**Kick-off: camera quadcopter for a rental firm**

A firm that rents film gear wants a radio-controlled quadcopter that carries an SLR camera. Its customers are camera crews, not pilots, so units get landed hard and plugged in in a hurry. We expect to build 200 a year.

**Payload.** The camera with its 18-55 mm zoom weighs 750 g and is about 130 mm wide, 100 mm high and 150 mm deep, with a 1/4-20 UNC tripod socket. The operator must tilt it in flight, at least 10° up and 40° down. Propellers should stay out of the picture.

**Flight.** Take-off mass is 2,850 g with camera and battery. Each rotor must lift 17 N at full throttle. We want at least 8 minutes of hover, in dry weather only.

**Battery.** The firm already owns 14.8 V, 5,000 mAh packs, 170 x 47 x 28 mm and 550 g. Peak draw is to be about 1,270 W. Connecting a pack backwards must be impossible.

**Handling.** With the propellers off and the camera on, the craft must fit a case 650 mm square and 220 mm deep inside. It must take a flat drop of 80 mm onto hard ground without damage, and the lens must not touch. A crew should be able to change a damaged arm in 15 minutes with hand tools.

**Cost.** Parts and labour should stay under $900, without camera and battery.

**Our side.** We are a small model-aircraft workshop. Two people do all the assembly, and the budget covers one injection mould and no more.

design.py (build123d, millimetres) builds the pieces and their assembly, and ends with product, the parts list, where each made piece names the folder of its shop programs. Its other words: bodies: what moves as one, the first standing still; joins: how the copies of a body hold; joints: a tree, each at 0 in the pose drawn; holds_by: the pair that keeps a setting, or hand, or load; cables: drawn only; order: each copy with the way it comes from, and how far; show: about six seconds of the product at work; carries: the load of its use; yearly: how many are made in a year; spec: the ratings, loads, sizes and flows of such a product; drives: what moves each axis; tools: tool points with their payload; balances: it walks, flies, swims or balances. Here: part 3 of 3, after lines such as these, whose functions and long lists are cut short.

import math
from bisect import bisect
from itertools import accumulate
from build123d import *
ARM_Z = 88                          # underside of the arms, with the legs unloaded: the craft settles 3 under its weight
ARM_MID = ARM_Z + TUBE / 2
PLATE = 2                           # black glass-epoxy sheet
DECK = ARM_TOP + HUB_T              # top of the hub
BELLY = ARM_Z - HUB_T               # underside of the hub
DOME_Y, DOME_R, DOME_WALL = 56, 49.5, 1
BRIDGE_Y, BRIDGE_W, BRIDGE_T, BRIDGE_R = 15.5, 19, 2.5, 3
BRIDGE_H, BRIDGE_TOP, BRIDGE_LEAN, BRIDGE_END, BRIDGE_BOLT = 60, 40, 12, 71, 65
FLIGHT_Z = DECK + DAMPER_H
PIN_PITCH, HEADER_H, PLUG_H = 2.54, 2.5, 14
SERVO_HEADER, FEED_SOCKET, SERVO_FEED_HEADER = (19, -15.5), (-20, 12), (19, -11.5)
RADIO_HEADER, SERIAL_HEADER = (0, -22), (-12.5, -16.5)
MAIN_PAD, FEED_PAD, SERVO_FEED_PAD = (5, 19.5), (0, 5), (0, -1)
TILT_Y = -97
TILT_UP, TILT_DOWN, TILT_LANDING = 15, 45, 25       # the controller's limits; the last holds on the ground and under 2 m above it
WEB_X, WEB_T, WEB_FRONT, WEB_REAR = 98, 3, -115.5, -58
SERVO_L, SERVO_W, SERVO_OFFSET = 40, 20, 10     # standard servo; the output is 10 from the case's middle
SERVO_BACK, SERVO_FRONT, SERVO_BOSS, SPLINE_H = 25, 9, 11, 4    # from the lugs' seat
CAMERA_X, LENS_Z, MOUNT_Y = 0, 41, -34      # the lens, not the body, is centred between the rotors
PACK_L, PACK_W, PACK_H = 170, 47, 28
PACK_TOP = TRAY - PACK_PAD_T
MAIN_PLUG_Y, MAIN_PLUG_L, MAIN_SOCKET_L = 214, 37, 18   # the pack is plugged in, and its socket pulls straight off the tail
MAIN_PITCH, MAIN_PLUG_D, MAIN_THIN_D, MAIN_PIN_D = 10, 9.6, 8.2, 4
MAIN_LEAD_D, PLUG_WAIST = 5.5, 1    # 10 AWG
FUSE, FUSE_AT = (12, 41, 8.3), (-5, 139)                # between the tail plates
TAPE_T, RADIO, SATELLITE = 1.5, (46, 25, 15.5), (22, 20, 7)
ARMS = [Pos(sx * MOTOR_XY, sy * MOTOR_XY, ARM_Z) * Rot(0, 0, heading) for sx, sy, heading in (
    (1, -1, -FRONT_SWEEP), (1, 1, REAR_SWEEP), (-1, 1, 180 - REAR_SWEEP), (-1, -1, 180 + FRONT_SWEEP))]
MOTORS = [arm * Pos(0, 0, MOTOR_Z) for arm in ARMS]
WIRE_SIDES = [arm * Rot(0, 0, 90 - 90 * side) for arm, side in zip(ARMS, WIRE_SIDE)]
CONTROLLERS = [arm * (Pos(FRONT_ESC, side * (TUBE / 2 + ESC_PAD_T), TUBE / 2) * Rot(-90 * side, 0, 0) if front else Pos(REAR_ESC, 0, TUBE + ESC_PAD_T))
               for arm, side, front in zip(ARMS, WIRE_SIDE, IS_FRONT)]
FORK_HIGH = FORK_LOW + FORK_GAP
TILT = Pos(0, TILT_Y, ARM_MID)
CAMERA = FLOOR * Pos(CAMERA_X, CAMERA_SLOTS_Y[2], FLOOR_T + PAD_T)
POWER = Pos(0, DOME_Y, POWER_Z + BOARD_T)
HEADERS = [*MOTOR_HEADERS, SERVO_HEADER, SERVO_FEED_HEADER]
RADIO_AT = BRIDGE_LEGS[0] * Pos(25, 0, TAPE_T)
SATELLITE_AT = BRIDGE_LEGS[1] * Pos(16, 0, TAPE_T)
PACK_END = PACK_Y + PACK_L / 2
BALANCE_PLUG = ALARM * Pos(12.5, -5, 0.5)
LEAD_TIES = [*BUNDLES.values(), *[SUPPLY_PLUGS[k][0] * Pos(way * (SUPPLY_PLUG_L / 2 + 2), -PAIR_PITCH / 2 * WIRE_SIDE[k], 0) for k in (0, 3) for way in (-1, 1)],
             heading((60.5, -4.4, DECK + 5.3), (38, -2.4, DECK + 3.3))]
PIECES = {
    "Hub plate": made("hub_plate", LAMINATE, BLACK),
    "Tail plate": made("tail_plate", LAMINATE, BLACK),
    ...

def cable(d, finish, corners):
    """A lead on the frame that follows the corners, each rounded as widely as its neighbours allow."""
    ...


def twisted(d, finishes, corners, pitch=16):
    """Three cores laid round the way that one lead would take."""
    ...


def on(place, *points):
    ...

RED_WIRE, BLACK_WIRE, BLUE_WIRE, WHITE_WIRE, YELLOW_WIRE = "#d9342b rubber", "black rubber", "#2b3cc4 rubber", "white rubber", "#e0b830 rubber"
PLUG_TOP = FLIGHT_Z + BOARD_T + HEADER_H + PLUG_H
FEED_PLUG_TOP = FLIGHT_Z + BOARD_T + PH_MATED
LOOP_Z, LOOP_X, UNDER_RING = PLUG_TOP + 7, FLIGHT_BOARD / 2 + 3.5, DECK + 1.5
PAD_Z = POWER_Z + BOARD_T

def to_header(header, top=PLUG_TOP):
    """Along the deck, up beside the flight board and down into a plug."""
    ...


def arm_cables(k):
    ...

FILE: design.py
def hub_cables():
    leads, plug_z = [], BELLY + MAIN_PLUG_D / 2
    socket_end, pole = MAIN_PLUG_Y + MAIN_SOCKET_L, MAIN_PITCH / 2
    for colour, side, drop in ((RED_WIRE, -1, 22), (BLACK_WIRE, 1, 15)):      # with slack for the pack's slide
        z, bow = PACK_TOP - drop, socket_end + 30
        leads.append(cable(MAIN_LEAD_D, colour, [(17, PACK_END, z), (17, PACK_END + 8, z), (28 + 3 * side, bow, z), (pole * side, bow, plug_z), (pole * side, socket_end, plug_z)]))
    fuse_z, plug_end, pad_z = BELLY + TAPE_T + FUSE[2] / 2, MAIN_PLUG_Y - MAIN_PLUG_L, PAD_Z + MAIN_LEAD_D / 2
    fuse_in, fuse_out = [(FUSE_AT[0], FUSE_AT[1] + way * FUSE[1] / 2, fuse_z) for way in (1, -1)]
    to_minus, to_plus = [[(side * MAIN_PAD[0], 114, fuse_z + 0.6), (side * MAIN_PAD[0], 96, pad_z), (side * MAIN_PAD[0], DOME_Y + MAIN_PAD[1], pad_z)] for side in (1, -1)]
    leads.append(cable(MAIN_LEAD_D, RED_WIRE, [(-pole, plug_end, plug_z), fuse_in]))
    leads.append(cable(MAIN_LEAD_D, RED_WIRE, [fuse_out, *to_plus]))
    leads.append(cable(MAIN_LEAD_D, BLACK_WIRE, [(pole, plug_end, plug_z), *to_minus]))
    leads.append(cable(1.5, WHITE_WIRE, [(-19, PACK_END, PACK_TOP - 7), (-19, PACK_END + 11, PACK_TOP - 7), (-31, PACK_END + 9, PACK_TOP - 9), *on(BALANCE_PLUG, (16, 0, 2), (7.5, 0, 2))]))
    for pad, (foot, *rise) in ((FEED_PAD, to_header(FEED_SOCKET, FEED_PLUG_TOP)), (SERVO_FEED_PAD, to_header(SERVO_FEED_HEADER))):
        leads.append(cable(1.5, RED_WIRE, [*on(POWER, (*pad, 0), (*pad, UNDER_RING - PAD_Z)), foot, (*foot[:2], FLIGHT_Z), *rise]))
    nose, out = TILT_Y + SERVO_OFFSET - SERVO_L / 2, WEB_X + WEB_T + SERVO_BACK - 6
    leads += twisted(1.2, (YELLOW_WIRE, RED_WIRE, BLACK_WIRE), [
        (out, nose, ARM_Z + 4), (out, nose - 9, ARM_Z + 4), (out, nose - 9, ARM_Z - 11), (out, -41, ARM_Z - 11), (85.5, -41, ARM_Z - 13), (84, -14, ARM_MID), (68, 1, ARM_MID),
        (48, 3, UNDER_RING), (LOOP_X, 15, UNDER_RING), *to_header(SERVO_HEADER)])
    for k in range(2):      # a tie from the fork's outer screw over the servo holds its lead up; two strands without a head
        x, top = out - 1.6 * k, FORK_HIGH + PLATE + 1.5
        leads.append(cable(1.5, "#d4d4d0 plastic", [(x - 13, -110, top - 0.7), (x - 7, -96, top + 1), (x - 1, -72, top - 3), (x, -61, top - 4), (x, -61, ARM_Z - 9.5)]))
    for k, colour in enumerate((BLACK_WIRE, RED_WIRE, YELLOW_WIRE, WHITE_WIRE)):
        x, y, foot = (3.5 - k) * PIN_PITCH, DOME_Y + RADIO_HEADER[1], RADIO[0] / 2 + 5
        leads.append(cable(1.5, colour, [*on(RADIO_AT, (foot, 2.8 * (k - 3), 7), (foot + 5.5, 2.8 * (k - 3), 7)), (60.5, -2 - k * 1.6, DECK + 5.3), (38, -k * 1.6, DECK + 3.3),
                                         (27 - 2.5 * k, 9 - k, UNDER_RING), (x, y - 9, UNDER_RING), (x, y - 9, LOOP_Z), (x, y, LOOP_Z), (x, y, PLUG_TOP)]))
    leads += twisted(1, ("#e0683c rubber", BLACK_WIRE, "#b8b8b8 rubber"), [
        *on(SATELLITE_AT, (-SATELLITE[0] / 2, 0, 3.5), (-SATELLITE[0] / 2 - 9, 0, 3.5)), (0, BRIDGE_Y + 2, DECK + BRIDGE_H + BRIDGE_T + 1.5),
        *on(RADIO_AT, (-RADIO[0] / 2 - 7, 4, 5), (-RADIO[0] / 2, 4, 5))])
    return leads


# ======== Order of assembly ========

UP, DOWN, LEFT, RIGHT, AHEAD, ASTERN = (0, 0, 1), (0, 0, -1), (1, 0, 0), (-1, 0, 0), (0, -1, 0), (0, 1, 0)
PROPELLERS = ("Pusher propeller-1", "Propeller-1", "Pusher propeller-2", "Propeller-2")
ARM_TUBES = ("Front arm-1", "Rear arm-1", "Rear arm-2", "Front arm-2")
PHASE_PLUGS = ("Black phase plug", "Red phase plug", "Blue phase plug")
ROTOR_NAMES = ("front left rotor", "rear left rotor", "rear right rotor", "front right rotor")
MOTOR_FIXED, MOTOR_TURNING = ("Motor base", "Stator", "Winding"), ("Motor shaft", "Motor cap", "Motor can", "Magnet retainer", "Shaft collar", "Collar screw")
CAMERA_PARTS = ["Camera-1", "Hot shoe-1", "Mode dial-1", "Lens-1", "Lens cap-1"]


def some(name, *numbers):
    return [f"{name}-{n}" for n in numbers]


def share(name, k, count=1):
    """The copies that belong to arm k."""
    return some(name, *range(k * count + 1, (k + 1) * count + 1))


def toward(place, way):
    return [round(v, 4) for v in (place * Pos(*way)).position - place.position]


def put(copies, way=None, travel=40):
    return {"put": copies, "from": list(way), "travel": travel} if way else {"put": copies}


def bolted(screws, nuts):
    return [put(screws, UP), put(nuts, DOWN, 15)]


def arm_steps(k):
    return [
        {"group": f"motor {k + 1}", "steps": [
            put([share(name, k)[0] for name in (*MOTOR_FIXED, *MOTOR_TURNING)]), put(share("Prop adapter", k), UP), put(share("Adapter screw", k, 4), UP)]},
        {"group": f"arm {k + 1}", "steps": [
            put([ARM_TUBES[k]]), put(share("Tip plug", k), toward(ARMS[k], LEFT), 115), put(share("Root insert", k), toward(ARMS[k], RIGHT), 80),
            put(share("Motor spacer", k, 2), UP), put([f"@motor {k + 1}"], UP), put(share("Spring washer", k, 2), DOWN), put(share("Motor screw", k, 2), DOWN),
            put(share("Leg", k), DOWN), *bolted(share("Leg screw", k, 2), share("Leg nut", k, 2))]}]


def fork_steps(n, name, web, fittings):
    return {"group": name, "steps": [
        put([web]), *fittings, put(some("Fork strip", 2 * n - 1), DOWN), put(some("Fork end", n), UP), put([*some("Fork post", n, n + 2), *some("Fork spacer", n)], UP),
        put(some("Fork strip", 2 * n), UP), *bolted(some("Fork screw", n, n + 2, n + 4), some("Fork nut", n, n + 2, n + 4))]}


def bolt_arm(k):
    return [put([f"@arm {k + 1}"], toward(ARMS[k], LEFT), 90), *bolted(share("Hub screw", k, 2), share("Hub nut", k, 2))]


def bolt_fork(n, inward):
    return [put([*some("Short spacer", 2 * n + 3, 2 * n + 4, 2 * n + 7, 2 * n + 8), *some("Hub spacer", n, n + 2)], inward, 25),
            *bolted(some("Fork screw", n + 6, n + 8), some("Fork nut", n + 6, n + 8))]


def wire_arm(k):
    outward, aside = toward(CONTROLLERS[k], UP), toward(WIRE_SIDES[k], ASTERN)
    return [put(share("Controller pad", k), outward), put([*share("Controller sleeve", k), *share("Controller board", k)], outward),
            put([share(name, k)[0] for name in PHASE_PLUGS], aside),
            {"put": [*share("Controller tie", k), *share("Plug tie", k), *share("Leg tie", k)], "in_place": "tied"}]


PIN_HEADERS = [*some("Pin header", *range(1, len(HEADERS) + 1)), "Feed socket-1", "Radio header-1", "Serial header-1"]
LEAD_PLUGS = [*some("Lead plug", *range(1, len(HEADERS) + 1)), "Feed plug-1", "Radio plug-1"]
ORDER = [
    *[step for k in range(4) for step in arm_steps(k)],
    fork_steps(1, "left fork", "Servo web-1", [
        put(["Servo-1", "Servo output-1", *some("Servo case screw", 1, 2, 3, 4)], LEFT), put(some("Spring washer", 9, 10, 11, 12), LEFT), put(some("Servo screw", 1, 2, 3, 4), LEFT)]),
    fork_steps(2, "right fork", "Pivot web-1", [put(["Tilt bearing outer ring-1", "Tilt bearing inner ring-1"], LEFT), put(["Drag washer-1"], RIGHT)]),
    {"group": "cradle", "steps": [
        put(["Cradle floor-1"]), put(some("Floor nut", 1, 2), UP), put(["Servo cheek-1"], LEFT), put(["Floor screw-1"], LEFT), put(["Pivot cheek-1"], RIGHT), put(["Floor screw-2"], RIGHT),
        put(["Servo horn-1"], RIGHT), put(some("Horn screw", 1, 2), LEFT), put(some("Horn nut", 1, 2), RIGHT), put(["Pivot pin-1"], LEFT), put(["Pivot sleeve-1"], RIGHT), put(["Camera pad-1"], UP)]},
    {"group": "flight controller", "steps": [put(["Flight board-1"]), put(PIN_HEADERS, UP)]},
    {"group": "canopy", "steps": [put(["Dome ring-1"]), put(["Dome-1"], UP)]},
    {"group": "fused power board", "steps": [put(["Power board-1"]), put(some("Branch fuse", 1, 2, 3, 4), UP)]},
    # The lower plates, with the tapped spacers and their studs
    put(["Tail plate-1"]), put(["Hub plate-1"], UP), put([*some("Deck screw", 3, 4), *some("Ring screw", 1, 2)], DOWN), put(some("Tail spacer", 1, 2, 3, 4), UP),
    put(some("End screw", 1, 3), DOWN), put(some("End spacer", 1, 2), UP),
    # The pack's front strap is laid through its slots before the power board covers them, and hangs open until the pack is in
    put(["Hub pad-1"], DOWN), {"put": ["Hub strap-1"], "in_place": "threaded"},
    # The loom goes in as one: power board, fuse, main plug, both feeds and eight tails with their bullets are soldered together on the bench
    put(some("Board screw", 1, 2, 3, 4), DOWN), put(some("Short spacer", 1, 2, 3, 4), UP), put(["Mounting tape-3"], UP),
    put(["@fused power board"], UP), put(["Main fuse-1", "Main plug-1"], UP), put(some("Board nut", 1, 2, 3, 4), UP), {"put": some("Socket tie", 1, 2), "in_place": "tied"},
    # The upper plates drop over the studs, with the tails led up through their holes; the nuts stay a turn loose until the arms are in
    put(["Tail plate-2"], UP), put(some("End screw", 2, 4), UP), put(["Hub plate-2"], UP), put([*some("Deck nut", 3, 4), *some("Post nut", 1, 2)], UP),
    *[step for k in range(4) for step in bolt_arm(k)],
    put(["Hub spacer-7"], AHEAD, 15), put(["Lug screw-1"], DOWN), put(["Post nut-3"], UP),
    put(some("Board damper", 1, 2, 3, 4), UP), put(["@flight controller"], UP),
    put(["@left fork"], AHEAD, 110), *bolt_fork(1, RIGHT),
    {"put": ["@cradle"], "path": [[-10, 0, 0], [0, -80, 0]]}, put(["Spline screw-1"], RIGHT),
    {"put": ["@right fork"], "path": [[-19.5, 0, 0], [0, -110, 0]]}, *bolt_fork(2, LEFT),
    put(["Drag disc-1"], RIGHT, 15), put(["Pivot nut-1"], RIGHT, 15),
    *[step for k in range(4) for step in wire_arm(k)],
    put([*some("Supply plug", *range(1, 7)), *some("Red supply plug", 1, 2)], UP), put(LEAD_PLUGS, UP),
    put(some("Hub spacer", 5, 6), AHEAD, 20), put(["Bridge-1"], UP, 80), *bolted(some("Deck screw", 1, 2), some("Deck nut", 1, 2)),
    put(["Mounting tape-1"], toward(RADIO_AT, UP)), put(["Receiver-1", "Aerial-1", "Aerial-2"], toward(RADIO_AT, UP)),
    put(["Mounting tape-2"], toward(SATELLITE_AT, UP)), put(["Satellite receiver-1", "Satellite aerial-1", "Satellite aerial-2"], toward(SATELLITE_AT, UP)),
    {"put": some("Lead tie", *range(1, len(LEAD_TIES) + 1)), "in_place": "tied"},
    # The canopy comes once the leads are tied: with two nuts off it lifts from its studs and draws back from under the bridge
    {"put": ["@canopy"], "path": [[0, 0, 7.5], [0, 42, 70]]}, put(some("Ring nut", 1, 2), UP, 15),
    put(CAMERA_PARTS, UP, 120), put(["Camera screw-1"], DOWN),
    put(["Pack pad-1"], DOWN), put(["Battery pack-1"], ASTERN, PACK_L + 10), {"put": ["Pack strap-1"], "in_place": "tied"},
    put(["Cell alarm-1"], ASTERN), put(["Balance plug-1"], RIGHT, 15),
    put(list(PROPELLERS), UP), put(some("Prop washer", 1, 2, 3, 4), UP), put(some("Prop nut", 1, 2, 3, 4), UP),
    put(["Main socket-1"], ASTERN),
]


def rotor_copies(k):
    single = (*MOTOR_TURNING, "Prop adapter", "Prop washer", "Prop nut")
    return [*[share(name, k)[0] for name in single], *share("Adapter screw", k, 4), PROPELLERS[k]]


def arm_joins(k):
    pad, sleeve = (share(name, k)[0] for name in ("Controller pad", "Controller sleeve"))
    return [[pad, ARM_TUBES[k], "glue"], [sleeve, pad, "glue"], [*share("Controller tie", k), sleeve, "tie"],
            *[[*share(tie, k), ARM_TUBES[k], "tie"] for tie in ("Controller tie", "Plug tie", "Leg tie")],
            *[[*share("Plug tie", k), *share(name, k), "tie"] for name in PHASE_PLUGS]]


def spin(turns):
    return {name: 360 * turns for name in ROTOR_NAMES}


product = {
    "name": "Heavy-lift camera quadcopter",
    "yearly": 200,
    "pieces": PIECES,
    "bodies": {"frame": ["Hub plate-1"], **{name: rotor_copies(k) for k, name in enumerate(ROTOR_NAMES)},
               "cradle": ["Cradle floor-1", "Servo cheek-1", "Pivot cheek-1", *some("Floor screw", 1, 2), *some("Floor nut", 1, 2), "Servo output-1", "Servo horn-1", "Spline screw-1",
                          *some("Horn screw", 1, 2), *some("Horn nut", 1, 2), "Pivot pin-1", "Pivot sleeve-1", "Tilt bearing inner ring-1", "Drag disc-1", "Pivot nut-1",
                          "Camera pad-1", "Camera screw-1", *CAMERA_PARTS]},
    "joins": [*[join for k in range(4) for join in arm_joins(k)],
              ["Tilt bearing outer ring-1", "Pivot web-1", "press"], ["Camera pad-1", "Cradle floor-1", "glue"],
              ["Drag washer-1", "Pivot web-1", "glue"], ["Dome-1", "Dome ring-1", "glue"],
              *[[damper, other, "snap"] for damper in some("Board damper", 1, 2, 3, 4) for other in ("Hub plate-2", "Flight board-1")],
              # The headers' tails go through plated holes and are not drawn; their plugs hold by sprung contacts and pull off by hand
              *[[header, "Flight board-1", "solder"] for header in PIN_HEADERS],
              *[[plug, header, "press"] for plug, header in zip(LEAD_PLUGS, PIN_HEADERS)],
              *[[f"Mounting tape-{n}", other, "glue"] for n, unit in ((1, "Receiver-1"), (2, "Satellite receiver-1")) for other in (unit, "Bridge-1")],
              ["Pack pad-1", "Tail plate-1", "glue"], ["Hub pad-1", "Hub plate-1", "glue"],
              *[[strap, other, "tie"] for strap, plate in (("Pack strap-1", "Tail plate-1"), ("Hub strap-1", "Hub plate-1")) for other in ("Battery pack-1", plate)],
              *[["Mounting tape-3", other, "glue"] for other in ("Main fuse-1", "Tail plate-1")],
              *[[fuse, "Power board-1", "solder"] for fuse in some("Branch fuse", 1, 2, 3, 4)],
              *[[tie, other, "tie"] for tie in some("Socket tie", 1, 2) for other in ("Main plug-1", "Tail plate-1")],
              ["Cell alarm-1", "Battery pack-1", "glue"],       # a self-adhesive hook-and-loop patch: it peels off for the next pack
              ["Main plug-1", "Main socket-1", "press"], ["Balance plug-1", "Cell alarm-1", "press"]],       # sprung contacts, which part by hand
    # Each rotor's axis points the way that makes a positive turn lift: neighbours turn against each other.
    "joints": [*[{"name": name, "type": "hinge", "on": "frame", "moves": name, "at": list(MOTORS[k].position), "axis": list(UP if k % 2 else DOWN)} for k, name in enumerate(ROTOR_NAMES)],
               {"name": "camera tilt", "type": "hinge", "on": "frame", "moves": "cradle", "at": list(TILT.position), "axis": list(LEFT), "range": [-TILT_UP, TILT_DOWN],
                "holds_by": ["Drag washer-1", "Drag disc-1"]}],
    # 620 rpm/V gives 0.0154 N m/A: hover 0.14 N m at 9.8 A and 4,750 rpm (7.6 N); full throttle 0.32 N m at 21.5 A and 7,100 rpm (17 N).
    "drives": [*[{"joint": name, "by": [*share("Stator", k), *share("Motor can", k)], "rated": 0.2, "peak": 0.32, "speed": 7100 * 6} for k, name in enumerate(ROTOR_NAMES)],
               {"joint": "camera tilt", "by": ["Servo-1", "Servo output-1"], "rated": 0.4, "peak": 1, "speed": 330}],
    "tools": [{"on": "Cradle floor-1", "at": list((CAMERA * Pos(0, -20, LENS_Z)).position), "payload_kg": 0.75}],
    "balances": True,
    # Rails
    #   14.8 V, 24 A hovering (ten minutes) and 86 A in bursts: pack, 10 AWG silicone leads, polarised 90 A socket and plug, slow 80 A fuse (it holds 88 A for hours), power board with a 30 A fuse in each motor's branch.
    #   5 V, 0.1 A: linear regulator on the power board, behind its own 0.5 A fuse and diode; a three-core feed with a keyed plug takes it, ground and a share of the pack's voltage to the flight board and receiver.
    #   5 V, 3 A: step-down regulator on the power board, behind a 2 A fuse and a diode; a second feed takes it to the servo's header and nowhere else.
    #   3.3 V, 50 mA: regulator on the flight board, for its processor, its gyro and accelerometer, and its barometer.
    # Loads and inputs
    #   Each motor: three 2 mm leads, bullet plugs and three blue leads from its 40 A controller, which senses the rotor through them (no encoder, no brake).
    #   Each controller: a red and a black 3 mm lead, with bullets over the deck, to the power board's tails, and a three-core throttle lead from the flight board.
    #     The plus tail has the socket and the minus tail the pin, so they cannot be crossed.
    #   Tilt servo, with its own potentiometer: a three-core lead from the flight board, which keeps it to TILT_LANDING while disarmed and under 2 m by the barometer.
    #   Receiver: four two-core leads; its satellite hangs on a three-core lead. Firmware and tuning: the serial header under the canopy.
    #   Cell alarm: the pack's balance lead. There is no stop button: disarming or a lost signal cuts all four throttles, and the main plug cuts the supply.
    #   As is usual for flight, the pack has no cut-out of its own: the alarm sounds on a low cell, and the controllers throttle back on a low pack.
    # Feed, throttle, receiver and balance leads are each drawn as one core
    "cables": [*[lead for k in range(4) for lead in arm_cables(k)], *hub_cables()],
    "order": ORDER,
    "show": [{"move": spin(1), "seconds": 1}, {"move": {**spin(5), "camera tilt": TILT_DOWN}, "seconds": 2, "steady": True},
             {"move": {**spin(9), "camera tilt": -TILT_UP}, "seconds": 2, "steady": True}, {"move": {**spin(11), "camera tilt": 0}, "seconds": 1, "steady": True}],
    "carries": [{"on": ["Camera pad-1"], "newtons": 17}],
    "spec": {"grams": 2850,
             "volts": 14.8, "watts": 1270,
             "mates": [["Camera screw-1", "1/4-20"]],
             "loads": [{"on": f"Prop adapter-{k + 1}", "newtons": 17, "way": list(UP)} for k in range(4)]},
}
